**Kick-off: pocket quadcopter**

A consumer toy brand wants a palm-sized, radio-controlled quadcopter for first-time pilots. We build it under contract, 200,000 a year. The brand supplies the transmitter and the charging lead.

What it has to do:

- **Size:** within 95 × 95 mm with the blades turning, and 30 mm high.
- **Mass:** 18 g ready to fly.
- **Ratings for the box:** 3.7 V, 6.3 W on average in mixed flying, 0.08 h per charge, rotors good for 50,000 rpm.
- **Lift:** at least 1.5 times its own weight at 3.7 V.
- **Control:** it levels itself and answers the brand's 2.4 GHz transmitter at 15 m.
- **Charging:** from the brand's 5 V USB lead, which ends in a two-pin plug of 1.25 mm pitch.
- **Falls:** 1 m onto concrete, on any corner, with nothing bent for good.
- **Surroundings:** dry rooms and gardens in still air. No rain.
- **Safety:** EN 62115 applies. The cell may be reached only with a tool, and a rotor caught in hair or carpet must not overheat anything.
- **Broken propellers:** the family replaces them at home without opening the craft, and can tell which one belongs on which corner.
- **Look:** gloss black, with no screws visible from above.

The price aim is USD 7 ex works for the craft alone, so every extra part has to earn its place.

We are a general toy maker with a tool room, moulding, stamping, die cutting, painting, printing, ultrasonic welding, electronics assembly and a test line. Our usual suppliers cover castings, springs, turned parts, gears, boards, motors, cells, fasteners and packaging.

## Design

## What the brief means in grams and watts

Flight takes 6.3 W × 0.08 h = 0.50 Wh. A 3.7 V, 0.15 Ah cell holds 0.555 Wh and weighs 3.9 g. Four cases then size the craft: hover, full throttle, a blocked rotor, and a fall on one corner. The fall is by far the worst for the structure: a rotor lifts with only about 0.09 N.

## Gears or none, shells or a bare board

| Choice | At the brief's limits | Result |
|---|---|---|
| Direct drive, 33 mm propellers at 50 mm pitch | 83 mm over the blades; no gears | Chosen |
| Geared drive, 46 mm propellers at 48 mm pitch | 94 mm over the blades; ideal hover power falls to 33/46 = 72 %, but each disc comes within 1 mm of the centreline and blows on more of the body | Loses: four gear pairs with shafts and bearings are extra parts, which the price aim tells us to avoid |
| Two shells with hollow arms | Board outline 21.6 × 51.3 mm = 1,108 mm² | Chosen |
| Circuit board as the frame | At the same 50 mm pitch, at least 56 × 56 mm = 3,136 mm² of board | Loses: 2.8 times the board area, and the wires show |

The price aim decides both.

## Stacking the body up to the seam

The shells part 14.5 mm above the floor. Below that come 3.8 mm of ground clearance, a 0.9 mm wall, a 0.5 mm foam pad, the 6.5 mm cell, 2.0 mm of air for the cell to swell into, and the 0.8 mm board. The board's top is level with the seam, so the motors' and the cell's plugs are pressed in from above.

The arms are swept 18° forward and 60° back from the cross axis. Diagonal rotors turn the same way, so the controller can yaw by speeding up one diagonal.

## Lift from a 6 mm motor

All four rotors use a bought 0614 coreless motor with a 0.8 mm shaft, 19,000 rpm/V and 1.6 Ω. At 0.8 A the winding drops 1.28 V, which leaves 2.42 V × 19,000 = 46,000 rpm before losses in cell and board. I estimate 43,500 rpm and 9.5 g of lift per rotor.

| Per rotor | Needed | Motor gives |
|---|---|---|
| Hover | 0.21 mN·m | 0.30 mN·m rated |
| Full throttle | 0.38 mN·m | 0.38 mN·m at 43,500 rpm on 3.7 V; 0.70 mN·m peak only while speeding up |

Full throttle is above the lasting rating, so it is for bursts. The motor's bronze bushes carry the shaft.

The blades are about 0.6 mm thick over most of their length, the thinnest main wall our moulders fill in nylon; only tips and edges are thinner. Thinner blades would drag less. At 50,000 rpm a 0.028 g blade centred 8.7 mm out pulls with 6.7 N, about 6 MPa over its 1.1 mm² root.

## Closing the pod round the motor

The can stands on four ledges in the lower pod. Its bore is 6.1 mm, and four crush ribs at 5.9 mm across grip the 6.0 mm can. The upper shell's cap closes over it with 0.3 mm of end play, so the motor cannot leave upwards.

A lower arm is an open trough, and weak alone. On each pod a band on the lower collar therefore wraps the upper one, and a 3 mm wide hook with a 0.35 mm catch snaps under it. Both halves then share the load. I estimate that a rear arm yields at 22 N, against 10 N for its lower half alone; this is still to be tested.

Four 1.4 × 5 mm screws come from below at the arm roots. Past the 0.9 mm seat, the 0.3 mm lead-in and the 1.1 mm point, 2.7 mm of full thread remains, about two diameters.

## Pieces and how they are made

| Piece | Material | Process | What it asks of the shape |
|---|---|---|---|
| Lower shell | ABS | Injection moulding, polished cavity | Pod windows open along the mould's pull, so core blades form them without slides |
| Upper shell | ABS | Injection moulding, polished cavity | A finger of the cavity forms each hook's catch |
| Tail cover | ABS | Injection moulding, polished cavity | A slide on each side for the clips |
| Propellers, 2 of each hand | PA6 | Injection moulding, polished cavity | Sections sheared so that they draw |
| Flight board | FR4 | Etched, placed, reflowed in panels | Flat outline |
| Cell pad | Foam tape | Die cutting | Flat outline |
| Motors, cell, switch, connectors, antenna, screws | – | Bought | – |

Shell walls are 0.9 mm, the least our moulders fill in ABS over a whole shell; only short stretches such as the pods' pillars are thinner. That leaves no room for a lip at the seam, which is a plain butt joint.

## Wires, switch and charging

Each motor's two 0.5 mm leads climb a pod window and run inside the arm, pinched by 1 mm slots in two bulkheads, to a keyed plug. The cell's four leads come up through a notch in the board. Its plug carries 5 A on two pairs, against the cell's 4.5 A (30 × 0.15 A).

The slide switch is rated at 50 mA, so it only drives a transistor that carries the motor current. A 150 mA charger sits on the board, since the brand's lead brings plain 5 V. The antenna is 31 mm of wire, a quarter wave at 2.4 GHz.

## Assembly and repair

1. Pad and cell go into the lower shell, then the four motors.
2. The finished board drops onto two pegs and takes two screws.
3. The motor plugs go in, then the cell's.
4. The tail cover snaps onto the lower shell.
5. The upper shell closes over the cover's tongue, the hooks snap in, and the four screws follow.
6. The propellers are pressed on last.

A hub stands 0.7 mm over its cap, so a 0.5 mm fork fits under it. Clockwise blades carry a dot underneath, and so do the soles of their pods. To open the craft, the propellers come off first, because the 2.9 mm hubs do not pass the 2.2 mm cap holes. The cell lies under the board, so changing it is a bench job.

## Check against the brief

| Target | Verdict |
|---|---|
| 95 × 95 mm, blades turning | Met: 50 + 33 = 83 mm |
| 30 mm high | Met: 26.5 mm |
| 18 g | **Missed:** about 20.5 g (plastic shells and cover 7.6, motors 6.0, cell 3.9, board 1.6, the rest 1.4). Closing the gap would take a third off the shells, whose walls are already the least we can fill, so I ask the brand whether it will take a heavier craft |
| 3.7 V | Met: one cell |
| 6.3 W average | To be tested: hover takes 1.3 A × 3.7 V = 4.8 W and full throttle 12.6 W, so it holds if full throttle fills at most 19 % of the flight |
| 0.08 h | To be tested: 0.555 Wh / 6.3 W = 0.088 h |
| 50,000 rpm | To be tested: blade stress is low, hub grip and bushes are unproven |
| Lift 1.5 times weight | To be tested: 4 × 9.5 / 20.5 = 1.85 by estimate, about 1.5 on a low cell |
| Self-levelling, 15 m | To be tested; the firmware is separate work |
| Brand's charging lead | Met for pitch and voltage, but life falls short: the socket is rated for only 30 matings, about seven months for a toy charged weekly. I ask the brand for a plug rated for more, which the socket would then match |
| 1 m fall, any corner | **Missed by estimate on one pod:** 0.20 J at a 22 N limit needs 18 mm of spring, which no arm has. The arms need a springier plastic than ABS and the pods soft bumpers, worked out together, within the size limits, for 0.20 J and what their own grams add; that may cost grams and gloss. Drop tests follow |
| Dry use | Met: open windows and vents, no seals |
| EN 62115 | **Missed** for now: it also covers the heat of a blocked rotor, which needs the cut-offs named below. The rest is to be tested |
| Cell behind a tool | Not shown: four screws hold the shells, but only a tongue and two snap clips hold the tail cover, behind which lie the cell's plug and leads. If it comes off by hand, it needs a screw or a catch that only a tool frees. To be tested, also after a fall |
| Blocked rotor | **Missed:** shunts let the controller stop all motors after 0.3 s, so safety rests on firmware. Each motor's feed needs a cut-off in hardware that lets the rotor speed up but ends a stall just as fast, at any throttle and on a low cell; its voltage drop may cost some lift |
| Propeller change at home | To be tested: fork gap and dots are there, the pull-off force is not measured. The fork itself is not in the model yet and must come with the craft |
| Gloss black, no screws on top | Met: shells, tail cover and propellers are all black from polished cavities; a plain cavity would leave the propellers' nylon without gloss |
| 200,000 a year | Met by process; 400,000 propellers of each hand need several cavities |
| USD 7 | Not costed. Direct drive, the small board, standard motors and a lower mould without slides serve it |

The model that follows has neither the motor cut-offs, nor the springier arms with their bumpers, nor the propeller fork yet. These, and the brand's answers on mass and charging plug, hold up its release.

design.py (build123d, millimetres) builds the pieces and their assembly, and ends with product, the parts list, where each made piece names the folder of its shop programs. Its other words: bodies: what moves as one, the first standing still; joins: how the copies of a body hold; joints: a tree, each at 0 in the pose drawn; holds_by: the pair that keeps a setting, or hand, or load; stops: copies that meet at the end of a range; cables: drawn only; order: each copy with the way it comes from, and how far; show: about six seconds of the product at work; yearly: how many are made in a year; spec: the ratings, loads, sizes and flows of such a product; drives: what moves each axis; balances: it walks, flies, swims or balances. Part 1 of 2:

FILE: design.py
"""Pocket quadcopter: two moulded shells and a tail cover round a flight board, a cell and four coreless motors. The nose points to -y."""
import functools
import math

from build123d import *


# Airframe
ROTOR_PITCH = 50
SEAM = 14.5  # the shells part here
BELLY = 3.8
WALL, RIB, INSIDE_RADIUS = 0.9, 1, 0.35
FLOW_LEADER = 0.15  # the spine's wall is thicker by this
DRAFT = 1
RIB_DRAFT = 0.6
ARM_BLEND, POD_BLEND = 2, 0.6
FRONT_SWEEP, REAR_SWEEP = 18, 60  # the arms' angles from the cross axis

# Fuselage: y, half width of the spine, its top, its step over the flank, the chine's x and z, half width at the seam; and its depth under the seam
FUSELAGE = [
    (-29.1, 4.3, 15.8, 0.5, 4.9, 15.0, 5.0, 0.8),
    (-27, 4.1, 18.2, 0.8, 6.5, 15.4, 6.7, 3.9),
    (-24, 3.9, 20.6, 0.9, 8.7, 15.6, 9.1, 7.7),
    (-20, 3.75, 22.7, 0.9, 10.9, 15.8, 11.3, 10.8),
    (-16, 3.7, 24.0, 0.7, 12.1, 16.0, 12.6, 11.8),
    (-12, 3.75, 24.7, 0.5, 12.5, 16.3, 13.0, 12),
    (-4, 3.85, 25.1, 0.35, 12.4, 17.4, 12.9, 12),
    (4, 3.9, 24.7, 0.3, 12.4, 18.2, 12.8, 12),
    (9, 3.9, 24.2, 0.25, 12.3, 18.6, 12.7, 12),
    (13, 3.85, 23.6, 0.25, 11.5, 19.4, 11.9, 12),
    (19.5, 3.75, 22.4, 0.25, 9.2, 20.8, 9.5, 12),
]
SPINE_CROWN = 0.3

# Arms: distance from the motor, rear edge, front edge, height over the seam, depth under it, fullness of the lower half
REAR_ARM = [
    (2.5, -3.2, 2.9, 2.9, 2.7, 0.55),
    (8, -3.3, 3.0, 3.2, 2.8, 0.55),
    (13, -4.0, 3.3, 3.8, 3.1, 0.55),
    (17, -5.0, 3.6, 4.7, 3.8, 0.6),
    (21, -6.2, 4.0, 5.6, 6.4, 0.8),
    (27, -7.8, 4.4, 6.6, 7.3, 0.8),
    (33, -9.0, 4.7, 6.9, 7.6, 0.8),
    (39, -9.6, 4.8, 6.9, 7.6, 0.8),
]
FRONT_ARM = [
    (2.5, -3.1, 2.8, 2.9, 2.8, 0.55),
    (6.5, -3.2, 2.8, 3.1, 3.0, 0.55),
    (10, -3.8, 2.9, 3.6, 3.6, 0.6),
    (13.5, -5.0, 3.4, 4.4, 6.0, 0.75),
    (17, -6.6, 4.2, 5.4, 7.2, 0.8),
    (20.5, -8.2, 5.0, 6.0, 7.5, 0.8),
    (24, -9.4, 5.3, 6.1, 7.5, 0.8),
]
ARM_FULLNESS = 0.45
# Two bulkheads in each lower arm pinch the leads under the seam, and their horns key the upper arm: the arm's row, and the slot's place across it
GUIDES = {"front": [(FRONT_ARM[1], 0), (FRONT_ARM[2], -0.9)], "rear": [(REAR_ARM[1], -0.2), (REAR_ARM[2], -0.9)]}
GUIDE_SLOT, GUIDE_DEPTH, HORN_HEIGHT = 1, 1.3, 0.9
HORN_PLAY = (0.18, 0.1)  # behind, where the arm tapers, and ahead

# Nose recesses: outline beside the spine; the floor's middle and its slopes
EYE = [(4.5, -17.6), (5.7, -18.4), (6.4, -19.9), (6.0, -21.7), (5.1, -22.8), (4.45, -21.4), (4.3, -19.2)]
EYE_FLOOR, EYE_NORMAL = (5.3, -20.3, 20.55), (0.47, -0.42, 1)
CHIN_WINDOW, CHIN_SILL_Y = (6, 13.6), -26.4  # width and top of the front lamps' opening under the nose

# Tail block
TAIL_SEAM = [(3.8, 15.9), (9.4, 18.3)]  # swept back from the spine's edge to the chine
TAIL_GAP = 0.05
TAIL_END, TAIL_HALF, TAIL_RADIUS = 25.1, 8.4, 0.7
TAIL_TOP, TAIL_SPINE, TAIL_SHOULDER = 22.7, 3.5, 19.9
TAIL_FLOOR, TRAY_DRAFT, COVER_WALL = 7.5, 2, 1.1
TAIL_OPENING = 1.3  # the shell's rim laps the cover's section by this
TONGUE_WIDTH, TONGUE_LENGTH, TONGUE_PLAY = 4.6, 2.2, 0.2
CLIP_Y, CLIP_WIDTH, CLIP_THICKNESS, CLIP_PLAY = 20.1, 1.8, 1.15, 0.06  # the cover's two clips reach down into the tail's tray
CLIP_CATCH, CLIP_BARB, CLIP_RAMP, CLIP_PRELOAD = 9.7, 0.35, 25, 0.04  # the barb's sloping back draws the cover down onto the tray
# Openings in the tail's rear wall: x, width, reach from the seam
COVER_NOTCHES = [(0, 4.9, 3.55), (0, 13.6, 1.1)]  # close round the charging socket; over its lands and the charge lamp
TRAY_NOTCHES = [(0, 13.6, 0.8), (0, 4.1, 2.3), (5.5, 2.2, 4.5), (-5.5, 2.2, 4.5)]  # the board's seat, the switch's knob, the two rear lamps
VENT_WIDTH, VENT_PITCH = 1.1, 2.4
CHIN_VENTS, TAIL_VENTS = (-17.2, 2.6, 3), (20.6, 3.4, 4)  # y, length, count

# Motor pods, as radius and height; the seat takes a standard 6 mm coreless can
COLLAR_R, COLLAR_TOP = 4.8, 18
CAP_R, CAP_TOP, CAP_DISH, CAP_BOSS_R, CAP_HOLE_R = 3.95, 21.9, 0.25, 1.9, 1.1
FOOT = [(1.5, 0), (1.85, 0.35), (2.25, 2.2)]
BASKET_KNEE, BASKET_TOP = (3.55, 5), (3.9, 11.4)
COLLAR_UNDERSIDE = [(4.45, BASKET_TOP[1]), (4.78, 13.4)]
WINDOW_WIDTH, WINDOW_SILL = 2.8, 4.3
RIB_WIDTH, RIB_R = 1.9, 4.15
# The clasp: a band on the lower collar, with a post at each end, wraps the upper collar; a hook of the upper collar snaps in under it
LUG_R, LUG_ANGLE, LUG_FOOT, LUG_TOP, LUG_PLAY = 5.8, 90, 13.4, 15.85, 0.1
LUG_POST_R, LUG_POST_ANGLE = 6.1, 11
HOOK_WIDTH, HOOK_BARB, HOOK_NOSE, HOOK_PLAY = 3, 0.35, 1, 0.05
HOOK_SLIT = 1  # a slit on each side lets the hook spring
HAND_DOT_D, HAND_DOT_HEIGHT = 1, 0.2  # a dot under each clockwise blade and in the sole of its pod
MOTOR_SEAT, SEAT_TOP, LEDGE_R = 6.5, 12.3, 2.3
SEAT_GRIP, GRIP_TOP, CRUSH_RIB_R = 0.1, 9.4, 0.4  # a crush rib on each springy pillar grips the can
CAN_PLAY, MOTOR_END_PLAY = 0.1, 0.3

# 0614 coreless motor
MOTOR_D, MOTOR_LENGTH, CAN_WALL, END_CAP_PROUD = 6, 14, 0.3, 0.7
SHAFT_D, SHAFT_OUT = 0.8, 4.4
SLEEVE_D, BUSH_D, BUSH_LENGTH = 1.9, 1.5, 1
MAGNET_D, MAGNET_FROM, MAGNET_LENGTH = 4.2, 3.8, 8.6
LEAD_D, LEAD_BEND, LEAD_WINDOW = 0.5, 1.55, {"front": 45, "rear": -45}  # both leads climb this window
LEAD_COLOURS = {-1: ("red", "blue"), 1: ("white", "black")}  # plus and minus of a clockwise and of an anticlockwise motor; plus is pin 1 of every plug

# Propeller, from the underside of its hub, which stands 0.7 over the cap so that a fork can lift it. Blade: radius, chord, pitch angle, greatest thickness
HUB_D, HUB_HEIGHT = 2.9, 3.9
HUB_BORE, HUB_GRIP, BORE_DEPTH = 0.86, 0.05, 2.3  # three flats in the bore crush onto the motor's standard 0.8 shaft
BLADE_LEVEL, BLADE_CAMBER = 1.7, 0.05
BLADE = [(1, 1.6, 29, 0.9), (3, 2.5, 27, 0.72), (6, 3.7, 24, 0.62), (9.5, 4.3, 20, 0.6), (12.5, 3.9, 17, 0.6),
         (14.8, 2.8, 15, 0.56), (16, 1.7, 14, 0.45), (16.5, 0.7, 14, 0.3)]  # 0.6, a seventh of the chord, is the thinnest wall that nylon fills
TRAILING_EDGE = 0.25  # the least land that fills
AEROFOIL = [(0, 0), (0.03, 0.52), (0.12, 0.85), (0.3, 1), (0.55, 0.96), (0.8, 0.78)]  # share of the chord from the leading edge, share of the thickness

# Shell screws 1.4 x 5, from below at the arm roots: two diameters of full thread in bosses that reach down into sockets
SCREW_D, SCREW_LENGTH, SCREW_HEAD_D, SCREW_HEAD_HEIGHT = 1.4, 5, 2.7, 1.15
SCREW_PLACES = [(10, -21), (15.2, 6.4)]
PILOT_D, CLEARANCE_D, BOSS_D, WELL_D = 1.1, 1.7, 3, 3.1
BOSS_DROP, SOCKET_PLAY = 1.6, 0.3

# Cell and pad. The cell is stuck to the floor, and has 2 mm of air between it and the board to swell into.
CELL_SIZE, CELL_STRIP = (17, 26, 6.5), (15, 2, 4.5)  # the pouch, and the protection circuit taped to its rear end
CELL_Y, CELL_PLAY, CELL_RIBS_Y, CELL_LEAD_D = -2.3, 0.3, (-9, 6.4), 0.6
PAD_SIZE, PAD_RADIUS = (12, 22, 0.5), 1

# Board. It lies on four columns, the bay's ribs and the tail's wall: pegs on one diagonal, screws on the other.
BOARD_THICKNESS, BOARD_RADIUS = 0.8, 0.6
BOARD_OUTLINE = [(4, -26.4), (4, -20.4), (7.6, -18.7), (10.8, -10.5), (10.8, 10.2), (8.7, 15.7), (5.9, 17), (5.9, 21.1), (6.5, 21.9), (6.5, 24.9)]
BOARD_NOTCH = (-1.6, 17, 19.5)  # the cell's leads come up here: from the right edge to this x, and between these y
FRONT_COLUMN, REAR_COLUMN, COLUMN_D = (6, -17.2), (6.8, 14.6), 2.4
BOARD_PEG_D, BOARD_HOLE_D = 1.6, 1.8
SWITCH_Y, SWITCH_TRAVEL, SOCKET_Y = 22.2, 1.5, 22.5  # the charging socket's mouth is flush with the tail
ANTENNA_AT, ANTENNA_D, ANTENNA_HOLE_D, ANTENNA_LENGTH, ANTENNA_RISE = (0, -20.6), 0.5, 0.7, 31, 5

# Pico-EZmate 78171 sockets and 78172 plugs, which are pressed in from above: x, y and the heading of the leads, on the left side
MOTOR_SOCKETS, CELL_SOCKET = {"front": (8.2, -7, -90), "rear": (8, 7.6, 0)}, (-2, 14.1, 90)
PLUG_PITCH, PLUG_BACK, PLUG_MOUTH, PLUG_HEIGHT, PLUG_WALL = 1.2, 2, 2.5, 1.55, 0.4
PLUG_GRIP = 0.04

CELL_Z = BELLY + WALL + PAD_SIZE[2]
BAY_ENDS = (CELL_Y - CELL_SIZE[1] / 2 - CELL_PLAY, CELL_Y + CELL_SIZE[1] / 2 + CELL_STRIP[1] + CELL_PLAY)
BOARD_Z = SEAM - BOARD_THICKNESS
PROPELLER_Z = MOTOR_SEAT + MOTOR_LENGTH + SHAFT_OUT - BORE_DEPTH
BOSS_FOOT = SEAM - BOSS_DROP
SCREW_SEAT = BOSS_FOOT - WALL
TONGUE_Z = TAIL_TOP - TAIL_OPENING - TONGUE_PLAY - COVER_WALL
HALF = ROTOR_PITCH / 2
# Rotors: x, y, heading of the arm toward the body, sense from above, the blade's angle at rest
ROTORS = {
    "front left": (HALF, -HALF, 180 - FRONT_SWEEP, -1, 75),
    "front right": (-HALF, -HALF, FRONT_SWEEP, 1, 133),
    "rear right": (-HALF, HALF, -REAR_SWEEP, -1, 25),
    "rear left": (HALF, HALF, 180 + REAR_SWEEP, 1, 7),
}
PODS = [Location((x, y, 0), (0, 0, heading)) for x, y, heading, _, _ in ROTORS.values()]
SCREWS = [(side * x, y) for x, y in SCREW_PLACES for side in (1, -1)]
ARM_PLACES = {"front": PODS[0], "rear": PODS[3]}
BOARD_PEGS = [FRONT_COLUMN, (-REAR_COLUMN[0], REAR_COLUMN[1])]
BOARD_SCREWS = [(-x, y) for x, y in BOARD_PEGS]
SOCKETS = {name: (x if px > 0 else -x, y, heading if px > 0 else 180 - heading) for name, (px, *_) in ROTORS.items() for x, y, heading in [MOTOR_SOCKETS[name.split()[0]]]}
ON_FLOOR = (Align.CENTER, Align.CENTER, Align.MIN)


def lean(height, angle=DRAFT):
    return height * math.tan(math.radians(angle))


def both_sides(points):
    return [*points, *[(-x, y) for x, y in reversed(points) if x]]


def even(rows, count, skip=0):
    """Rows at even steps from skip past the first, on curves that pass through the given ones and never overshoot them."""
    rates = [[(v - u) / (b[0] - a[0]) for u, v in zip(a, b)] for a, b in zip(rows, rows[1:])]
    slopes = [rates[0], *([2 * p * q / (p + q) if p * q > 0 else 0 for p, q in zip(a, b)] for a, b in zip(rates, rates[1:])), rates[-1]]
    out = []
    for i in range(count):
        s = rows[0][0] + skip + (rows[-1][0] - rows[0][0] - skip) * i / (count - 1)
        k = max(k for k in range(len(rates)) if rows[k][0] <= s + 1e-9)
        h = rows[k + 1][0] - rows[k][0]
        t = (s - rows[k][0]) / h
        out.append([(1 + 2 * t) * (1 - t) ** 2 * a + t * (1 - t) ** 2 * h * p + t * t * (3 - 2 * t) * b + t * t * (t - 1) * h * q
                    for a, b, p, q in zip(rows[k], rows[k + 1], slopes[k], slopes[k + 1])])
    return out


def slanted(rows):
    """Each row with the factors by which its sizes must give way to leave an even wall."""
    near = [(rows[max(k - 1, 0)], rows[min(k + 1, len(rows) - 1)]) for k in range(len(rows))]
    return [(row, [math.hypot(1, (v - u) / (b[0] - a[0])) for u, v in zip(a, b)]) for row, (a, b) in zip(rows, near)]


def curve(poles):
    spans = len(poles) - 3
    return Edge.make_bspline(poles, [0] * 3 + [k / spans for k in range(spans + 1)] + [1] * 3, 3)


def roof(y, spine, top, step, chine_x, chine_z, half, base):
    """Section of the upper fuselage: side wall, chine, flank, and the spine standing proud."""
    foot, ridge = spine + step / 4 + 0.03, top - step
    run, rise = chine_x - foot, ridge - chine_z
    flank = [(half, base), (chine_x + 0.3 * (half - chine_x), chine_z - 0.3 * (chine_z - base)), (chine_x, chine_z),
             (chine_x - 0.12 * run, chine_z + 0.18 * rise), (foot + run / 2, ridge - 0.22 * rise), (foot, ridge)]
    return Wire([curve([(x, y, z) for x, z in flank]), Edge.make_line((foot, y, ridge), (spine, y, top)),
                 Edge.make_bezier((spine, y, top), (0, y, top + SPINE_CROWN), (-spine, y, top)),
                 Edge.make_line((-spine, y, top), (-foot, y, ridge)), curve([(-x, y, z) for x, z in reversed(flank)]),
                 Edge.make_line((-half, y, base), (half, y, base))])


def arch(x, y0, y1, height, fullness, base):
    """Section of an arm or of the belly, with draft from its base; a negative height hangs down."""
    middle, half, draft = (y0 + y1) / 2, (y1 - y0) / 2, 0.06 * abs(height) * fullness
    poles = [(y0, 0), (y0 + draft, height * fullness), (middle - half * fullness, height), (middle + half * fullness, height), (y1 - draft, height * fullness), (y1, 0)]
    return Wire([curve([(x, y, base + z) for y, z in poles]), Edge.make_line((x, y1, base), (x, y0, base))])


def fuselage(side, wall=0):
    """The upper (1) or lower (-1) fuselage; with a wall, the room inside, which runs a little past the seam."""
    past, leader = 0.3 * bool(wall), FLOW_LEADER * bool(wall)
    sections = []
    for (y, spine, top, step, chine_x, chine_z, half, depth), f in slanted(even(FUSELAGE, 18, 1.3 * wall)):
        if side > 0:
            sections.append(roof(y, spine - 0.75 * wall, top - wall * f[2] - leader, step - leader, chine_x - wall * f[6], chine_z - 0.4 * wall * f[2], half - wall * f[6], SEAM - past))
        else:
            sections.append(Rot(0, 0, 90) * arch(y, wall * f[6] - half, half - wall * f[6], wall * f[7] - depth - past, 0.8, SEAM + past))
    return Solid.make_loft(sections)


def arms(side, wall=0):
    past = 0.3 * bool(wall)
    left = []
    for rows, place in ((FRONT_ARM, PODS[0]), (REAR_ARM, PODS[3])):
        sections = []
        for (s, rear, front, height, depth, fullness), f in slanted(even(rows, 12)):
            rise = height - wall * f[3] + past if side > 0 else wall * min(f[4], 1.2) - depth - past
            sections.append(place * arch(s, rear + wall * f[1], front - wall * f[2], rise, ARM_FULLNESS if side > 0 else fullness, SEAM - side * past))
        left.append(Solid.make_loft(sections))
    return [*left, *(arm.mirror(Plane.YZ) for arm in left)]


def blended(body, limbs, radius):
    """Body and limbs as one, with a fillet where they meet."""
    whole = body.fuse(*limbs).solid()
    meets = lambda point: body.shell().distance_to(point) < 0.002 and any(limb.shell().distance_to(point) < 0.002 for limb in limbs)
    return whole.fillet(radius, [e for e in whole.edges() if e.geom_type == GeomType.BSPLINE and abs((e @ 0.5).Z - SEAM) > 0.3 and e.length > 4 and meets(e @ 0.5)])


def turned(profile, arc=360):
    """A profile of radius and height, revolved about z; an arc lies evenly about -x."""
    with BuildPart() as part:
        with BuildSketch(Plane.XZ.rotated((0, 0, 180 - arc / 2))):
            Polygon(*profile, align=None)
        revolve(axis=Axis.Z, revolution_arc=arc)
    return part.part


def pin(diameter, z0, z1, draft=DRAFT):
    """Of this diameter at z0, and narrowing toward z1 (widening, with a negative draft)."""
    return turned([(0, z0), (diameter / 2, z0), (diameter / 2 - lean(abs(z1 - z0), draft), z1), (0, z1)])


def pad(x, y, width, length, z0, z1, taper=DRAFT, radius=0):
    """A rectangle of this size at z0, narrowing toward z1 (widening, with a negative taper)."""
    with BuildPart() as part:
        with Locations((x, y, (z0 + z1) / 2)):
            Box(width, length, abs(z1 - z0))
        if taper:
            draft(part.faces().filter_by(Axis.Z, reverse=True), Plane((0, 0, z0), z_dir=(0, 0, z1 - z0)), taper)
        if radius:
            fillet([edge for edge in part.edges() if edge.bounding_box().size.Z > 0.1], radius)
    return part.part


def lug(side):
    """The clasp's band and its two posts, under (-1) or over (1) the seam; the upper part has a lead-in for the hook."""
    inner = COLLAR_R + LUG_PLAY

    def piece(r0, r1, arc):
        if side < 0:
            return turned([(COLLAR_R - 0.5, SEAM), (r1, SEAM), (r1 - 0.05, LUG_FOOT + 0.2), (r1 - 0.25, LUG_FOOT), (COLLAR_R - 0.5, LUG_FOOT)], arc)
        return turned([(r0, SEAM), (r1, SEAM), (r1 - 0.04, LUG_TOP - 0.15), (r1 - 0.15, LUG_TOP), (r0 + 0.25, LUG_TOP), (r0 + 0.03, LUG_TOP - 0.35)], arc)

    posts = [Rot(0, 0, way * (LUG_ANGLE - LUG_POST_ANGLE) / 2) * piece(inner, LUG_POST_R, LUG_POST_ANGLE) for way in (1, -1)]
    return piece(inner, LUG_R, LUG_ANGLE).fuse(*posts)


def outer_slab(width, y, z0, z1, taper=DRAFT):
    """A slice through the outer side of a pod, of this width at z0."""
    return pad(-5, y, 8, width, z0, z1, taper)


def pod_hook():
    """The upper collar's wall runs on under the seam, and ends in a barb with a square catch."""
    catch, tip = LUG_FOOT - HOOK_PLAY, COLLAR_R + LUG_PLAY + HOOK_BARB
    return turned([(COLLAR_R - WALL, SEAM), (COLLAR_R, SEAM), (COLLAR_R + 0.02, catch), (tip, catch), (tip - 0.01, catch - 0.2),
                   (COLLAR_R - 0.1, catch - HOOK_NOSE), (COLLAR_R - WALL + 0.15, catch - HOOK_NOSE)], LUG_ANGLE) & outer_slab(HOOK_WIDTH, 0, SEAM, 0)


def hook_slits(side):
    """The slits beside the hook: their outer (1) or inner (-1) part, on either side of the slope where the mould's halves meet."""
    slope = [(COLLAR_R - 0.15, SEAM - 0.3), (CAP_R + 0.05, COLLAR_TOP)]
    rest = [(LUG_R, COLLAR_TOP), (LUG_R, SEAM - 0.3)] if side > 0 else [(2.5, COLLAR_TOP), (2.5, SEAM - 0.3)]
    return [turned([*slope, *rest], 170) & outer_slab(HOOK_SLIT, way * (HOOK_WIDTH + HOOK_SLIT) / 2, SEAM, CAP_TOP, -side * DRAFT) for way in (1, -1)]


def hook_way():
    """The gap in the lower collar, behind and under the band."""
    floor, inner = LUG_FOOT - HOOK_PLAY - HOOK_NOSE - 0.2, COLLAR_R + LUG_PLAY
    (r0, z0), (r1, z1) = COLLAR_UNDERSIDE
    skin = r0 + (r1 - r0) * (floor - z0) / (z1 - z0)
    return turned([(2.5, floor), (skin, floor), (r1, LUG_FOOT), (inner - 0.02, LUG_FOOT), (inner, SEAM), (inner, SEAM + 0.3), (2.5, SEAM + 0.3)], 120) & outer_slab(HOOK_WIDTH + 0.4, 0, SEAM + 0.3, 0)


def ahead_of_tail(shift, draft):
    """All that lies ahead of the tail's seam, whose face leans forward by the draft."""
    (x0, y0), (x1, y1) = TAIL_SEAM
    plan = both_sides([(x0, y0), (x1, y1), (x1 + 5, y1 + 5 * (y1 - y0) / (x1 - x0)), (x1 + 5, -35)])
    return Solid.make_loft([Wire.make_polygon([(x, y + shift - lean(rise, draft), SEAM + rise) for x, y in plan]) for rise in (-2, 12)], ruled=True)


def tail_block(inset=0):
    """The upper half of the tail block, running on into the fuselage; with an inset, the room inside."""
    base = SEAM - 0.3 * bool(inset)
    chamfer_size = TAIL_TOP - TAIL_SHOULDER - 0.4 * inset
    end, top = TAIL_END - inset, TAIL_TOP - inset
    with BuildPart() as part:
        with BuildSketch(Plane.XZ):
            Polygon(*both_sides([(TAIL_HALF - inset, base), (TAIL_HALF - 1.15 * inset - 0.15, TAIL_SHOULDER - 0.55 * inset), (TAIL_SPINE - 0.3 * inset, top)]), align=None)
        extrude(amount=-30)
        with BuildSketch(Plane.YZ):
            Polygon((12, base - 1), (end + 0.03, base - 1), (end - 0.15, top - chamfer_size + 0.2), (end - chamfer_size - 0.75, top + 0.8), (12, top + 0.8), align=None)
        extrude(amount=10, both=True, mode=Mode.INTERSECT)
        fillet([e for e in part.edges() if e.center().Z > SEAM + 1 and e.center().Y > 13 and (e.center().Y > 21 or abs(e.center().X) > 6)], INSIDE_RADIUS if inset else TAIL_RADIUS)
    return part.part


def eye(side, grow, sink, z1):
    """A prism on the outline of a nose recess, from its slanted floor up to z1."""
    cx, cy, cz = EYE_FLOOR
    floor = Plane((side * cx, cy, cz - sink), z_dir=(side * EYE_NORMAL[0], *EYE_NORMAL[1:]))
    rings = []
    for z in (cz - 4, z1):
        wide = grow + lean(z - cz, 2)
        points = [Vector(side * x, y, z) + Vector(side * (x - cx), (y - cy) / 2).normalized() * wide for x, y in EYE]
        rings.append(Wire([Edge.make_spline(points, periodic=True, parameters=list(range(len(EYE) + 1)))]))
    return Solid.make_loft(rings, ruled=True).split(floor, Keep.TOP)


@functools.cache
def motor_cap():
    with BuildPart() as part:
        with BuildSketch(Plane.XZ.rotated((0, 0, 180))):
            with BuildLine():
                Bezier((COLLAR_R, SEAM), (COLLAR_R - 0.08, COLLAR_TOP - 1.2), (COLLAR_R, COLLAR_TOP - 0.15), (CAP_R + 0.05, COLLAR_TOP))
                Polyline((CAP_R + 0.05, COLLAR_TOP), (CAP_R - 0.05, CAP_TOP - 0.25))
                RadiusArc((CAP_R - 0.05, CAP_TOP - 0.25), (CAP_R - 0.3, CAP_TOP), -0.26)
                Polyline((CAP_R - 0.3, CAP_TOP), (CAP_R - 0.65, CAP_TOP), (CAP_R - 1, CAP_TOP - CAP_DISH), (CAP_BOSS_R + 0.25, CAP_TOP - CAP_DISH),
                         (CAP_BOSS_R, CAP_TOP), (0, CAP_TOP), (0, SEAM), (COLLAR_R, SEAM))
            make_face()
        revolve(axis=Axis.Z)
    return part.part


@functools.cache
def upper_skin():
    with BuildPart() as part:
        add(blended(blended(fuselage(1), arms(1), ARM_BLEND), [place * motor_cap() for place in PODS], POD_BLEND))
        add(pad(0, 20, 22, 20, SEAM - 1, 26, 0).cut(ahead_of_tail(0, 0.7)) & pad(0, 18, 21.4, 8, SEAM - 1, 26, 0), mode=Mode.SUBTRACT)
        add([eye(side, 0, 0, 26) for side in (1, -1)], mode=Mode.SUBTRACT)
        add([place * slit for place in PODS for slit in hook_slits(1)], mode=Mode.SUBTRACT)
    return part.part


def tail_opening():
    return tail_block(TAIL_OPENING) & ahead_of_tail(1, 5)


def screw_pilot(mouth=BOSS_FOOT, end=22):
    return pin(PILOT_D, mouth, end, RIB_DRAFT) + pin(PILOT_D + 0.4, mouth, mouth + math.copysign(0.3, end - mouth), 45)


def upper_studs():
    """What reaches under the seam: the ends of the screw bosses, which set the shells to each other, and the pods' hooks."""
    return [*(Pos(x, y) * (pin(BOSS_D, SEAM, BOSS_FOOT, RIB_DRAFT) - screw_pilot()) for x, y in SCREWS), *(place * pod_hook() for place in PODS)]


@functools.cache
def upper_room():
    """The hollow of the upper shell, round its screw bosses."""
    bore, lip = (MOTOR_D + CAN_PLAY) / 2, MOTOR_SEAT + MOTOR_LENGTH + MOTOR_END_PLAY
    cap_room = turned([(0, SEAM - 0.3), (COLLAR_R - WALL, SEAM - 0.3), (COLLAR_R - WALL - 0.08, COLLAR_TOP - 1.7), (bore + 0.04, COLLAR_TOP - 0.8), (bore, lip),
                       (CAP_HOLE_R + 0.33, lip), (CAP_HOLE_R + 0.03, lip + 0.3), (CAP_HOLE_R, CAP_TOP), (0, CAP_TOP)])
    boss = pin(BOSS_D, SEAM, 22, -RIB_DRAFT) - screw_pilot()
    with BuildPart() as part:
        add(fuselage(1, WALL) & ahead_of_tail(-WALL, DRAFT))
        add(arms(1, WALL))
        add([place * Rot(0, 0, 180) * cap_room for place in PODS])
        add([place * slit for place in PODS for slit in hook_slits(-1)])
        add(tail_opening())
        add([eye(side, 0.7, 1.1, 26) for side in (1, -1)], mode=Mode.SUBTRACT)
        add([Pos(x, y) * boss for x, y in SCREWS], mode=Mode.SUBTRACT)
    return part.part


def make_upper_shell():
    with BuildPart() as part:
        add(upper_skin())
        add(upper_room(), mode=Mode.SUBTRACT)
        add(upper_studs())
    return part.part


@functools.cache
def basket():
    """The lower pod, solid: foot, basket with a rib on each side, collar."""
    knee, top = BASKET_KNEE[1], BASKET_TOP[1]
    with BuildPart() as part:
        add(Rot(0, 0, 180) * turned([(0, 0), *FOOT, BASKET_KNEE, BASKET_TOP, *COLLAR_UNDERSIDE, (COLLAR_R, SEAM), (0, SEAM)]))
        add(pad(0, 0, RIB_WIDTH, 2 * RIB_R, top + 0.2, knee + 0.1, 1.3))
        add(lug(-1))
    return part.part


@functools.cache
def basket_room():
    """The motor's seat on four ledges; the core's four blades open the windows and leave the leads their way up."""
    seat, wide = (MOTOR_D + CAN_PLAY) / 2, BASKET_TOP[0]
    crush_rib = turned([(0, MOTOR_SEAT), (CRUSH_RIB_R, MOTOR_SEAT), (CRUSH_RIB_R, GRIP_TOP), (CRUSH_RIB_R / 2, GRIP_TOP + 1.5), (0, GRIP_TOP + 1.5)])
    with BuildPart() as part:
        with PolarLocations(0, 2, 45, 180):
            add(pad(0, 0, 12, WINDOW_WIDTH + 0.2, SEAM, WINDOW_SILL - 0.5, RIB_DRAFT))
        add(Rot(0, 0, 180) * turned([(0, 0), (wide, 0), (wide, WINDOW_SILL - 0.35), (LEDGE_R - 0.4, WINDOW_SILL + 0.55), (0, WINDOW_SILL + 0.55)]), mode=Mode.SUBTRACT)  # the sills fall outward
        add(turned([(0, WALL), (0.9, WALL), (1.35, 2.5), (LEDGE_R - 0.1, WINDOW_SILL - 0.3), (LEDGE_R, MOTOR_SEAT), (seat - 0.03, MOTOR_SEAT),
                    (seat + 0.03, SEAT_TOP), (seat + 0.4, SEAT_TOP + 0.6), (COLLAR_R, SEAT_TOP + 0.6), (COLLAR_R, SEAM + 0.3), (0, SEAM + 0.3)]))
        with PolarLocations((MOTOR_D - SEAT_GRIP) / 2 + CRUSH_RIB_R, 4):
            add(crush_rib, mode=Mode.SUBTRACT)
        add(turned([(0, 0), *FOOT, BASKET_KNEE, BASKET_TOP, (wide + 0.05, SEAM + 0.3), (0, SEAM + 0.3)]), mode=Mode.INTERSECT)
        add(hook_way())
    return part.part


def tail_tray(inset=0):
    """The lower half of the tail block; with an inset, the room inside."""
    with BuildPart() as part:
        add(pad(0, TAIL_END - 6, 2 * (TAIL_HALF - inset), 12 - 2 * inset, SEAM + 0.3 * bool(inset), TAIL_FLOOR + inset, TRAY_DRAFT, TAIL_RADIUS))
        chamfer(part.edges().group_by(Axis.Z)[0], 0.35)
    return part.part


def belly_limits(inset=0):
    """The flat of the belly and the lower fuselage's rear wall."""
    end = TAIL_SEAM[1][1] - inset
    return Solid.extrude(Face(Wire.make_polygon([(-15, -35, BELLY + inset), (-15, end - lean(SEAM - BELLY, 3), BELLY + inset), (-15, end + lean(1, 3), SEAM + 1), (-15, -35, SEAM + 1)])), (30, 0, 0))


def screw_wells():
    return [Pos(x, y) * pin(WELL_D, SCREW_SEAT, BELLY - 1, -DRAFT) for x, y in SCREWS]


@functools.cache
def lower_skin():
    with BuildPart() as part:
        add(blended(fuselage(-1), arms(-1), ARM_BLEND))
        add((pad(0, 19, 21.4, 6, 0, SEAM + 0.5, 0) + pad(0, -4, 29, 50, 0, BELLY + 0.2, 0)) - belly_limits(), mode=Mode.SUBTRACT)
        add(tail_tray())
        add([place * basket() for place in PODS])
        add(screw_wells(), mode=Mode.SUBTRACT)
        add([Pos(x, y) * pin(HAND_DOT_D, 0, HAND_DOT_HEIGHT, 30) for x, y, _, sense, _ in ROTORS.values() if sense < 0], mode=Mode.SUBTRACT)
    return part.part


def tray_wall(z):
    """The x of the inner face of the tray's side wall."""
    return TAIL_HALF - WALL - lean(SEAM + 0.3 - z, TRAY_DRAFT)


def vents():
    """What opens from below: slots under the chin and the tail, the front lamps' window, and the windows in which the cover's clips catch."""
    slots = [pad((k - (count - 1) / 2) * VENT_PITCH, y, VENT_WIDTH, length, floor + WALL + 0.5, floor - 0.2, -3, 0.45)
             for (y, length, count), floor in ((CHIN_VENTS, BELLY), (TAIL_VENTS, TAIL_FLOOR)) for k in range(count)]
    chin = pad(0, CHIN_SILL_Y - 2, CHIN_WINDOW[0], 4, CHIN_WINDOW[1], TAIL_FLOOR, -3, 0.45)
    catches = [pad(side * (tray_wall(CLIP_CATCH) + 1), CLIP_Y, 3, CLIP_WIDTH + 2 * CLIP_PLAY, CLIP_CATCH, TAIL_FLOOR - 0.2, -3) for side in (1, -1)]
    return [*slots, chin, *catches]


def notches(side):
    """The openings in the tail's rear wall over (1) or under (-1) the seam; their ends lean so that the core shuts on the cavity."""
    return [Solid.make_loft([Wire.make_polygon([(at + x * (width / 2 - lean(rise, 3)), y, SEAM + side * rise) for x, y in ((1, TAIL_END - 2), (1, end), (-1, end), (-1, TAIL_END - 2))])
                             for rise, end in ((-0.3, TAIL_END + 0.6), (height, TAIL_END + 0.5 - lean(height, 5)))], ruled=True)
            for at, width, height in (COVER_NOTCHES if side > 0 else TRAY_NOTCHES)]


def guides(side):
    """The arms' bulkheads under the seam (-1), or their horns over it (1), which fit the hollow of the upper arm."""
    left = []
    for end, rows in GUIDES.items():
        for (s, rear, front, *_), at in rows:
            if side < 0:
                guide = pad(s, (rear + front) / 2, RIB, front - rear, SEAM, SEAM - 4.5, -RIB_DRAFT) - pad(s, at, 3, GUIDE_SLOT, SEAM, SEAM - GUIDE_DEPTH, 2)
            else:
                with BuildPart() as horns:
                    with BuildSketch(Plane.YZ.offset(s)):
                        for way, wall in ((-1, rear + WALL + HORN_PLAY[0]), (1, front - WALL - HORN_PLAY[1])):
                            slot = at + way * GUIDE_SLOT / 2
                            Polygon(*[(slot, SEAM), (wall, SEAM), (wall - way * 0.45, SEAM + HORN_HEIGHT), (slot + way * 0.25, SEAM + HORN_HEIGHT)][::way], align=None)
                    extrude(amount=RIB / 2, both=True)
                guide = horns.part
            left += (ARM_PLACES[end] * guide).solids()
    return [*left, *(guide.mirror(Plane.YZ) for guide in left)]


@functools.cache
def lower_room():
    """The hollow of the lower shell, round its screw tubes, board columns, lead guides and the ribs of the cell bay."""
    side_rib = CELL_SIZE[0] / 2 + CELL_PLAY
    hole, bore = CLEARANCE_D / 2, (BOSS_D + SOCKET_PLAY) / 2
    tube = pin(2 * (bore + WALL), SEAM, BELLY, -RIB_DRAFT)
    socket = turned([(0, SCREW_SEAT), (hole, SCREW_SEAT), (hole + lean(WALL), BOSS_FOOT), (bore, BOSS_FOOT), (bore + lean(BOSS_DROP), SEAM - 0.3), (bore + 0.4, SEAM + 0.1), (0, SEAM + 0.1)])
    boss = pin(BOSS_D - 0.2, BOARD_Z, BELLY, -RIB_DRAFT) - screw_pilot(BOARD_Z, SEAM - SCREW_LENGTH - 1)
    end_ribs = ((FRONT_COLUMN[0] - 0.6, BAY_ENDS[0] - RIB / 2 - 0.1), (REAR_COLUMN[0] - 0.6, BAY_ENDS[1] + RIB / 2 + 0.1))
    with BuildPart() as part:
        add(fuselage(-1, WALL) & belly_limits(WALL))
        add(arms(-1, WALL))
        add([place * basket_room() for place in PODS])
        add([tail_tray(WALL), *notches(-1)])
        add([Pos(x, y) * tube for x, y in SCREWS], mode=Mode.SUBTRACT)
        add([Pos(x, y) * socket for x, y in SCREWS])
        add([Pos(x, y) * pin(COLUMN_D, BOARD_Z, BELLY, -RIB_DRAFT) for x, y in BOARD_PEGS] + [Pos(x, y) * boss for x, y in BOARD_SCREWS], mode=Mode.SUBTRACT)
        add([pad(side * (x + 3.4), y, 6.8, RIB, CELL_Z + 3.2, BELLY, -RIB_DRAFT) for side in (1, -1) for x, y in end_ribs], mode=Mode.SUBTRACT)
        add([pad(side * (side_rib + 2.2), y, 4.4, RIB, BOARD_Z, BELLY, -RIB_DRAFT) for side in (1, -1) for y in CELL_RIBS_Y], mode=Mode.SUBTRACT)
        add(guides(-1), mode=Mode.SUBTRACT)
    return part.part


def lower_studs():
    """What stands over the seam: the pegs that locate the board, the arms' horns and the pods' bands."""
    r = BOARD_PEG_D / 2
    peg = turned([(0, BOARD_Z), (r, BOARD_Z), (r - 0.02, SEAM + 0.3), (r - 0.3, SEAM + 0.7), (0, SEAM + 0.7)])
    return [*(Pos(x, y) * peg for x, y in BOARD_PEGS), *guides(1), *(place * lug(1) for place in PODS)]


def make_lower_shell():
    with BuildPart() as part:
        add(lower_skin())
        add(lower_room(), mode=Mode.SUBTRACT)
        add(vents(), mode=Mode.SUBTRACT)
        add(lower_studs())
    return part.part


def clip_profile():
    """Section of the cover's left clip, from its root at the seam down the outer face and round the barb."""
    root, neck = tray_wall(SEAM) - CLIP_PLAY, tray_wall(CLIP_CATCH) - CLIP_PLAY
    catch, tip = CLIP_CATCH + CLIP_PRELOAD + lean(CLIP_PLAY, CLIP_RAMP), tray_wall(CLIP_CATCH) + CLIP_BARB
    return [(root, SEAM), (neck, catch), (tip, catch - lean(tip - neck, CLIP_RAMP)), (neck - 0.1, catch - 1.1), (root - CLIP_THICKNESS + 0.08, catch - 1.1), (root - CLIP_THICKNESS, SEAM)]


def cover_clips():
    with BuildPart() as part:
        with BuildSketch(Plane.XZ.offset(-CLIP_Y)):
            Polygon(*clip_profile(), align=None)
        extrude(amount=CLIP_WIDTH / 2, both=True)
        mirror(about=Plane.YZ)
    return part.part


def tail_cover_room():
    """The hollow of the cover, round the two ribs that carry its clips."""
    inner = clip_profile()[-1][0]
    return tail_block(COVER_WALL).cut(*(pad(side * (inner + 0.7), CLIP_Y, 1.4, CLIP_WIDTH, SEAM, TAIL_TOP, -RIB_DRAFT) for side in (1, -1)))


def make_tail_cover():
    """Snapped into the lower shell's tray; the upper shell then closes over its tongue."""
    with BuildPart() as part:
        add(tail_block())
        add(tail_cover_room(), mode=Mode.SUBTRACT)
        with Locations((0, TAIL_SEAM[0][1], TONGUE_Z)):
            Box(TONGUE_WIDTH, 2.2, TAIL_TOP - 0.5 - TONGUE_Z, align=ON_FLOOR)
        add(ahead_of_tail(TAIL_GAP, -0.7), mode=Mode.SUBTRACT)
        add(notches(1), mode=Mode.SUBTRACT)
        with Locations((0, TAIL_SEAM[0][1] + 0.5, TONGUE_Z)):  # the tongue reaches under the upper shell's rim
            Box(TONGUE_WIDTH, TONGUE_LENGTH + 0.5, COVER_WALL, align=(Align.CENTER, Align.MAX, Align.MIN))
        add(cover_clips())
    return part.part


def camber_point(row, share, sense):
    """On a section's middle line, at this share of the chord from the leading edge, which is the high one."""
    radius, chord, angle, _ = row
    ahead = chord * (0.5 - share)
    return Vector(radius, sense * ahead * math.cos(math.radians(angle)), BLADE_LEVEL + ahead * math.sin(math.radians(angle)) + 4 * BLADE_CAMBER * chord * share * (1 - share))


def blade_section(row, sense):
    """A cambered aerofoil, round at the nose and tapering to the trailing edge; sheared to its pitch so that it draws from the mould."""
    stations = [*((share, part * row[3]) for share, part in AEROFOIL), (1, TRAILING_EDGE)]
    points = [camber_point(row, share, sense) + Vector(0, 0, side * thickness / 2) for side, run in ((-1, stations[:0:-1]), (1, stations)) for share, thickness in run]
    return Face(Wire([Edge.make_spline(points, parameters=list(range(len(points)))), Edge.make_line(points[-1], points[0])]))


def propeller(sense):
    radius = HUB_D / 2
    with BuildPart() as part:
        loft([blade_section(row, sense) for row in even(BLADE, 32)])
        if sense < 0:
            at, thickness = camber_point(BLADE[1], 0.4, sense), BLADE[1][3]
            add(Pos(at) * Rot(sense * BLADE[1][2], 0, 0) * pin(HAND_DOT_D + 0.5, 0, -thickness / 2 - HAND_DOT_HEIGHT, 35))
        add(part.part.rotate(Axis.Z, 180))
        with BuildSketch(Plane.YZ):
            with BuildLine():
                Polyline((0, HUB_HEIGHT), (0, 0.45), (HUB_BORE / 2 - 0.15, 0.45), (HUB_BORE / 2 + 0.15, 0), (radius - 0.03, 0), (radius, BLADE_LEVEL - 0.7), (radius, HUB_HEIGHT - radius))
                CenterArc((0, HUB_HEIGHT - radius), radius, 0, 90)
            make_face()
        revolve(axis=Axis.Z)
        with BuildSketch():
            Circle(HUB_BORE / 2)
            RegularPolygon((SHAFT_D - HUB_GRIP) / 2, 3, major_radius=False, align=None, mode=Mode.INTERSECT)
        extrude(amount=BORE_DEPTH, mode=Mode.SUBTRACT)
    return part.part


def make_propeller_cw():
    return propeller(-1)


def make_propeller_ccw():
    return propeller(1)


def board_outline():
    x, y0, y1 = BOARD_NOTCH
    right = [(-u, v) for u, v in reversed(BOARD_OUTLINE)]
    k = [v for _, v in right].index(y0)
    return [*BOARD_OUTLINE, *right[:k], (right[k][0], y1), (x, y1), (x, y0), *right[k:]]


def make_flight_board():
    with BuildPart() as part:
        with BuildSketch() as outline:
            Polygon(*board_outline(), align=None)
            fillet(outline.vertices(), BOARD_RADIUS)
            with Locations(*BOARD_PEGS, *BOARD_SCREWS):
                Circle(BOARD_HOLE_D / 2, mode=Mode.SUBTRACT)
            with Locations(ANTENNA_AT):
                Circle(ANTENNA_HOLE_D / 2, mode=Mode.SUBTRACT)
        extrude(amount=BOARD_THICKNESS)
    return part.part


def make_cell_pad():
    with BuildPart() as part:
        with BuildSketch():
            RectangleRounded(*PAD_SIZE[:2], PAD_RADIUS)
        extrude(amount=PAD_SIZE[2])
    return part.part


def make_motor_can():
    """Drawn steel can with the sleeve that carries magnet and bushes."""
    r, top = MOTOR_D / 2, MOTOR_LENGTH
    return turned([(r - CAN_WALL, END_CAP_PROUD), (r, END_CAP_PROUD), (r, top - 0.2), (r - 0.2, top), (BUSH_D / 2, top), (BUSH_D / 2, MAGNET_FROM), (SLEEVE_D / 2, MAGNET_FROM),
                   (SLEEVE_D / 2, MAGNET_FROM + MAGNET_LENGTH), (1.3, MAGNET_FROM + MAGNET_LENGTH), (1.3, top - CAN_WALL), (r - CAN_WALL, top - CAN_WALL)])


def make_motor_magnet():
    return turned([(SLEEVE_D / 2, 0), (MAGNET_D / 2, 0), (MAGNET_D / 2, MAGNET_LENGTH), (SLEEVE_D / 2, MAGNET_LENGTH)])


def make_motor_bush():
    bore = SHAFT_D / 2 + 0.02
    return turned([(bore, 0), (BUSH_D / 2, 0), (BUSH_D / 2, BUSH_LENGTH), (bore, BUSH_LENGTH)])


def make_motor_end_cap():
    """Carries the two brushes and the shaft's thrust face."""
    r = MOTOR_D / 2
    with BuildPart() as part:
        add(turned([(0, 0), (r - 0.3, 0), (r - 0.05, 0.25), (r - 0.05, END_CAP_PROUD), (r - CAN_WALL, END_CAP_PROUD), (r - CAN_WALL, 2.2), (2.1, 2.2), (2.1, 0.9), (0, 0.9)]))
        with Locations((0, 0.8, 1.7), (0, -0.8, 1.7)):
            Box(4.4, 0.12, 0.5)
    return part.part


def make_motor_rotor():
    """Shaft, commutator and self-supporting cup coil."""
    r, tip, coil = SHAFT_D / 2, MOTOR_LENGTH + SHAFT_OUT, MAGNET_D / 2 + 0.12
    return turned([(0, 0.95), (r, 0.95), (r, 1.2), (0.7, 1.2), (0.7, 2.9), (coil + 0.35, 2.9), (coil + 0.35, MOTOR_LENGTH - 0.8), (coil, MOTOR_LENGTH - 0.8), (coil, 3.5), (1, 3.5), (1, MAGNET_FROM - 0.05),
                   (r, MAGNET_FROM - 0.05), (r, tip - 0.1), (r - 0.1, tip), (0, tip)])


def make_cell():
    with BuildPart() as part:
        Box(*CELL_SIZE, align=ON_FLOOR)
        fillet(part.edges().filter_by(Axis.Y), 2)
        fillet(part.faces().filter_by(Axis.Y).edges(), 0.6)
        with BuildSketch(Plane.XZ.offset(-CELL_SIZE[1] / 2)):
            with Locations((0, CELL_SIZE[2] / 2)):
                RectangleRounded(CELL_STRIP[0], CELL_STRIP[2], 1)
        extrude(amount=-CELL_STRIP[1])
    return part.part


def make_switch_body():
    """MSK-12C02 slide switch, the type without locating pegs, hanging under the board."""
    with BuildPart() as part:
        with Locations((0, 0.3, -0.7)):
            Box(6.7, 2.6, 1.4)
        with Locations((0, 0.9, -0.7)):
            Box(2.6 + SWITCH_TRAVEL + 0.1, 0.8, 0.9, mode=Mode.SUBTRACT)
        with Locations((0, 1.4, -0.7)):
            Box(1.3 + SWITCH_TRAVEL + 0.2, 0.6, 0.9, mode=Mode.SUBTRACT)
        with Locations(*[(x, y, -0.075) for x in (3.6, -3.6) for y in (-0.78, 1.3)]):
            Box(0.6, 0.5, 0.15)
    return part.part


def make_switch_slider():
    with BuildPart() as part:
        with Locations((0, 0.9, -0.7)):
            Box(2.6, 0.7, 0.8)
        with Locations((0, 2.6, -0.7)):
            Box(1.3, 3, 0.8)
    return part.part


def make_charging_socket():
    """PicoBlade 53261, two pins at 1.25 pitch."""
    with BuildPart() as part:
        with Locations((0, 0.5)):
            Box(4.25, 4.2, 3.4, align=ON_FLOOR)
        with Locations((0, 1.2, 0.5)):
            Box(3.3, 3, 2.4, align=ON_FLOOR, mode=Mode.SUBTRACT)
        with Locations((0.625, 0.8, 1.5), (-0.625, 0.8, 1.5)):
            Box(0.3, 2.6, 0.5)
        with Locations((2.9, 0.5), (-2.9, 0.5)):
            Box(1.7, 2.2, 0.25, align=ON_FLOOR)
        with Locations((0.625, -2.2), (-0.625, -2.2)):
            Box(0.3, 1.4, 0.2, align=ON_FLOOR)
    return part.part


def plug(ways, grip=PLUG_GRIP):
    """The leads leave along +x through the narrower nose, which keys the plug."""
    width = ways * PLUG_PITCH + 1 + grip
    with BuildPart() as part:
        with BuildSketch(Plane.XY.offset(PLUG_WALL)):
            with Locations((PLUG_WALL - PLUG_BACK, 0)):
                Rectangle(PLUG_BACK + PLUG_MOUTH - 2.5 * PLUG_WALL, width, align=(Align.MIN, Align.CENTER))
                Rectangle(PLUG_BACK + PLUG_MOUTH - PLUG_WALL, width - 1, align=(Align.MIN, Align.CENTER))
        extrude(amount=PLUG_HEIGHT - PLUG_WALL)
    return part.part


def plug_socket(ways):
    with BuildPart() as part:
        with Locations(((PLUG_MOUTH - PLUG_BACK) / 2, 0)):
            Box(PLUG_BACK + PLUG_MOUTH, ways * PLUG_PITCH + 1 + 2 * PLUG_WALL, PLUG_HEIGHT - 0.15, align=ON_FLOOR)
        add(plug(ways, 0), mode=Mode.SUBTRACT)
    return part.part


def make_motor_socket():
    return plug_socket(2)


def make_motor_plug():
    return plug(2)


def make_cell_socket():
    """Four ways, two for each pole."""
    return plug_socket(4)


def make_cell_plug():
    return plug(4)


def socket_place(x, y, heading):
    return Location((x, y, SEAM), (0, 0, heading))


def make_antenna():
    """A quarter wave of wire: up from the board, then back under the spine."""
    with BuildPart() as part:
        with BuildLine(Plane.YZ):
            FilletPolyline((0, -1.3), (0, ANTENNA_RISE), (ANTENNA_LENGTH - ANTENNA_RISE, ANTENNA_RISE + 2), radius=2)
        with BuildSketch(Plane.XY.offset(-1.3)):
            Circle(ANTENNA_D / 2)
        sweep()
    return part.part


def make_screw():
    r, head = SCREW_D / 2, SCREW_HEAD_D / 2
    with BuildPart() as part:
        add(turned([(0, -SCREW_LENGTH), (0.15, -SCREW_LENGTH), (r, 1.1 - SCREW_LENGTH), (r, 0), (head, 0), (head, 0.65), (0.95, SCREW_HEAD_HEIGHT), (0, SCREW_HEAD_HEIGHT)]))
        with Locations((0, 0, SCREW_HEAD_HEIGHT)), PolarLocations(0, 2, 0, 180):
            Box(1.4, 0.35, 1.4, mode=Mode.SUBTRACT)
    return part.part


def motor_leads(name):
    """Both leads of a motor, side by side: out of its end cap, up one window beside the can, through the arm's two guides under the seam, past the screw tube, and into the plug."""
    x, _, _, sense, _ = ROTORS[name]
    end = name.split()[0]
    place, side, window = ARM_PLACES[end], math.copysign(1, x), LEAD_WINDOW[end]
    level, turn, beside = SEAM - GUIDE_DEPTH + LEAD_D, math.copysign(1, window), (MOTOR_D + LEAD_D) / 2 + 0.1
    in_window, at_plug = place * Rot(0, 0, window), socket_place(*MOTOR_SOCKETS[end])
    past_tube = {"front": [((14.5, -3, SEAM - 0.1), (1, -0.65, 0.2)), ((18.3, -7, SEAM + 0.9), (1, -1.7, 0.1))], "rear": [((17.5, -2.4, SEAM - 0.1), (1, -0.4, 0.2))]}[end]
    leads = []
    for way, colour in zip((side, -side), LEAD_COLOURS[sense]):  # the arms are mirrored, the plugs are not
        off = way * LEAD_D / 2
        run = [(in_window, (beside - 2 * LEAD_BEND, off, MOTOR_SEAT), (0, 0, -1)), (in_window, (beside - LEAD_BEND, off, MOTOR_SEAT - LEAD_BEND), (1, 0, 0)),
               (in_window, (beside, off, MOTOR_SEAT), (0, 0, 1)),
               (in_window, (beside + 0.1, off - turn * 0.4, SEAT_TOP - 0.8), (0.03, -turn * 0.2, 1)),
               (place, (3.7 - turn * off * 0.3, turn * 1.05 + off, level + turn * off * 0.6), (1, -turn * 0.65, 0.5)),
               *((place, (row[0], at + off, level), (1, 0, 0)) for row, at in GUIDES[end]),
               *((place, (s + off * -along[1] / 1.4, y + off, z), along) for (s, y, z), along in past_tube),
               (at_plug, (PLUG_MOUTH, -way * PLUG_PITCH / 2, (PLUG_HEIGHT + PLUG_WALL) / 2), (-1, 0, 0))]
        points = [((frame * Pos(at)).position, Vector(along).rotate(Axis.Z, frame.orientation.Z)) for frame, at, along in run]
        leads.append({"d": LEAD_D, "finish": f"{colour} plastic", "through": [["frame", [side * p.X, p.Y, p.Z], [side * d.X, d.Y, d.Z]] for p, d in points]})
    return leads

def cell_lead(k):
    """One of four, two for each pole: from the protection circuit, up through the board's notch, and forward into the plug."""
    x, y, _ = CELL_SOCKET
    edge, _, y1 = BOARD_NOTCH
    climb = edge - 0.5 - (k + 1) * (CELL_LEAD_D + 0.1)
    return {"d": CELL_LEAD_D, "finish": "red plastic" if k < 2 else "black plastic",
            "through": [["frame", [climb, BAY_ENDS[1] - CELL_PLAY, CELL_Z + 4.3], [0, 1, 0]], ["frame", [climb, y1 - 0.45, BOARD_Z], [0.15, -0.1, 1]],
                        ["frame", [x + (1.5 - k) * PLUG_PITCH, y + PLUG_MOUTH, SEAM + (PLUG_HEIGHT + PLUG_WALL) / 2], [0.4, -1, 0]]]}


if __name__ == "__main__":
    can, magnet, bush, end_cap, rotor = make_motor_can(), make_motor_magnet(), make_motor_bush(), make_motor_end_cap(), make_motor_rotor()
    cw, ccw, screw = make_propeller_cw(), make_propeller_ccw(), make_screw()
    motor_socket, motor_plug = make_motor_socket(), make_motor_plug()
    seats = [place * Location((0, 0, MOTOR_SEAT)) for place in PODS]
    hubs = [(Location((x, y, PROPELLER_Z), (0, 0, angle)), sense) for x, y, _, sense, angle in ROTORS.values()]
    assembly = Compound(children=[
        Location((0, 0, 0)) * make_lower_shell(),  # Lower shell-1
        Location((0, 0, 0)) * make_upper_shell(),  # Upper shell-1
        Location((0, 0, 0)) * make_tail_cover(),  # Tail cover-1
        Location((0, CELL_Y, CELL_Z)) * make_cell(),  # Cell-1
        Location((0, CELL_Y, BELLY + WALL)) * make_cell_pad(),  # Cell pad-1
        Location((0, 0, BOARD_Z)) * make_flight_board(),  # Flight board-1
        Location((0, SWITCH_Y, BOARD_Z)) * make_switch_body(),  # Power switch-1
        Location((-SWITCH_TRAVEL / 2, SWITCH_Y, BOARD_Z)) * make_switch_slider(),  # Switch slider-1
        Location((0, SOCKET_Y, SEAM)) * make_charging_socket(),  # Charging socket-1
        Location((*ANTENNA_AT, SEAM)) * make_antenna(),  # Antenna-1
        socket_place(*CELL_SOCKET) * make_cell_socket(),  # Cell socket-1
        socket_place(*CELL_SOCKET) * make_cell_plug(),  # Cell plug-1
        *[socket_place(*at) * motor_socket for at in SOCKETS.values()],  # Motor socket
        *[socket_place(*at) * motor_plug for at in SOCKETS.values()],  # Motor plug
        *[seat * can for seat in seats],  # Motor can
        *[seat * Location((0, 0, MAGNET_FROM)) * magnet for seat in seats],  # Motor magnet
        *[seat * Location((0, 0, z)) * bush for seat in seats for z in (MAGNET_FROM, MOTOR_LENGTH - BUSH_LENGTH)],  # Motor bush
        *[seat * end_cap for seat in seats],  # Motor end cap
        *[seat * rotor for seat in seats],  # Motor rotor
        *[place * cw for place, sense in hubs if sense < 0],  # Propeller CW
        *[place * ccw for place, sense in hubs if sense > 0],  # Propeller CCW
        *[Location((x, y, SCREW_SEAT), (180, 0, 0)) * screw for x, y in SCREWS],  # Shell screw
        *[Location((x, y, SEAM)) * screw for x, y in BOARD_SCREWS],  # Board screw
    ])

MOTOR = "coreless brushed motor 0614, 3.7 V 3 W, 19000 rpm/V, 1.6 ohm, shaft 0.8, in pairs of CW and CCW"
SWITCH = "slide switch MSK-12C02, 2.5 mm knob, 12 V 50 mA"
PROPELLERS = ["Propeller CW-1", "Propeller CCW-1", "Propeller CW-2", "Propeller CCW-2"]
NUMBERED = list(enumerate(ROTORS, 1))
PLUGGED = [("Cell plug-1", "Cell socket-1"), *((f"Motor plug-{k}", f"Motor socket-{k}") for k, _ in NUMBERED)]
UP, DOWN = [0, 0, 1], [0, 0, -1]

product = {
    "name": "Mini quad pocket quadcopter, toy drone",
    "yearly": 200000,
    "pieces": {
        "Lower shell": {"folder": "lower_shell", "material": "ABS", "finish": "#101012 gloss plastic"},
        "Upper shell": {"folder": "upper_shell", "material": "ABS", "finish": "#101012 gloss plastic"},
        "Tail cover": {"folder": "tail_cover", "material": "ABS", "finish": "#101012 gloss plastic"},
        "Propeller CW": {"folder": "propeller_cw", "material": "PA6", "finish": "#101012 gloss plastic"},
        "Propeller CCW": {"folder": "propeller_ccw", "material": "PA6", "finish": "#101012 gloss plastic"},
        "Flight board": {"folder": "flight_board", "material": "FR4", "finish": "green plastic"},
        # The pad is double-sided foam tape, and its own adhesive is the glue of its joins
        "Cell pad": {"folder": "cell_pad", "material": "foam", "finish": "black foam"},
        "Cell": {"bought": "LiPo pouch cell 651726, 3.7 V 0.15 Ah 30C, 28 long with its protection circuit", "finish": "aluminium", "grams": 3.9},
        "Power switch": {"bought": SWITCH, "finish": "stainless steel", "grams": 0.08},
        "Switch slider": {"bought": SWITCH, "finish": "black plastic", "material": "PA6", "grams": 0.01},
        "Charging socket": {"bought": "socket PicoBlade 53261, 2 pins, 1.25 pitch, 1 A", "finish": "white plastic", "material": "PA6", "grams": 0.08},
        # The plugs come crimped to the leads of the cell and the motors
        "Cell socket": {"bought": "socket Pico-EZmate 78171, 4 pins, 1.2 pitch, 5 A on two pairs", "finish": "black plastic", "material": "PA6-GF30", "grams": 0.04},
        "Cell plug": {"bought": "plug Pico-EZmate 78172, 4 pins, 1.2 pitch, 5 A on two pairs", "finish": "white plastic", "material": "PA6", "grams": 0.03},
        "Motor socket": {"bought": "socket Pico-EZmate 78171, 2 pins, 1.2 pitch, 2.5 A", "finish": "black plastic", "material": "PA6-GF30", "grams": 0.025},
        "Motor plug": {"bought": "plug Pico-EZmate 78172, 2 pins, 1.2 pitch, 2.5 A", "finish": "white plastic", "material": "PA6", "grams": 0.02},
        "Antenna": {"bought": "enamelled wire antenna 2.4 GHz, 31 mm", "finish": "copper", "material": "copper", "grams": 0.05},
        "Motor can": {"bought": MOTOR, "finish": "nickel", "material": "steel DC01", "grams": 0.6},
        "Motor magnet": {"bought": MOTOR, "finish": "nickel", "grams": 0.6},
        "Motor bush": {"bought": MOTOR, "finish": "bronze", "material": "sintered bronze", "grams": 0.01},
        "Motor end cap": {"bought": MOTOR, "finish": "black plastic", "material": "PA6-GF30", "grams": 0.04},
        "Motor rotor": {"bought": MOTOR, "finish": "stainless steel", "material": "stainless steel 420", "grams": 0.24},
        "Shell screw": {"bought": f"TAPPING {SCREW_D}x{SCREW_LENGTH}"},
        "Board screw": {"bought": f"TAPPING {SCREW_D}x{SCREW_LENGTH}"},
    },
    "bodies": {"frame": [], **{f"{name} rotor": [f"Motor rotor-{k}", PROPELLERS[k - 1]] for k, name in NUMBERED}, "slider": ["Switch slider-1"]},
    # The seats of the cans and the bores of the hubs crush small ribs, whose core pins are tuned at sampling to 0.03 mm. The cans are also shut in between ledges and cap.
    "joins": [
        *[[f"Motor can-{k}", "Lower shell-1", "press"] for k, _ in NUMBERED],
        *[[PROPELLERS[k - 1], f"Motor rotor-{k}", "press"] for k, _ in NUMBERED],
        *[[copy, "Flight board-1", "solder"] for copy in ("Power switch-1", "Charging socket-1", "Antenna-1", *(socket for _, socket in PLUGGED))],
        *[[*pair, "press"] for pair in PLUGGED],
        ["Cell pad-1", "Lower shell-1", "glue"],
        ["Cell pad-1", "Cell-1", "glue"],
        ["Tail cover-1", "Lower shell-1", "snap"],
        ["Upper shell-1", "Lower shell-1", "snap"],
    ],
    # Each rotor is driven one way only, along its axis's sense, and the slider is kept by a detent inside the switch that is not drawn
    "joints": [
        *[{"name": name, "type": "hinge", "on": "frame", "moves": f"{name} rotor", "at": [x, y, PROPELLER_Z], "axis": [0, 0, sense]} for name, (x, y, _, sense, _) in ROTORS.items()],
        {"name": "power", "type": "slide", "on": "frame", "moves": "slider", "at": [0, SWITCH_Y + 0.9, BOARD_Z - 0.7], "axis": [1, 0, 0], "range": [0, SWITCH_TRAVEL],
         "holds_by": ["Switch slider-1", "Power switch-1"]},
    ],
    "stops": [{"joint": "power", "at": at, "between": ["Switch slider-1", "Power switch-1"]} for at in (0, SWITCH_TRAVEL)],
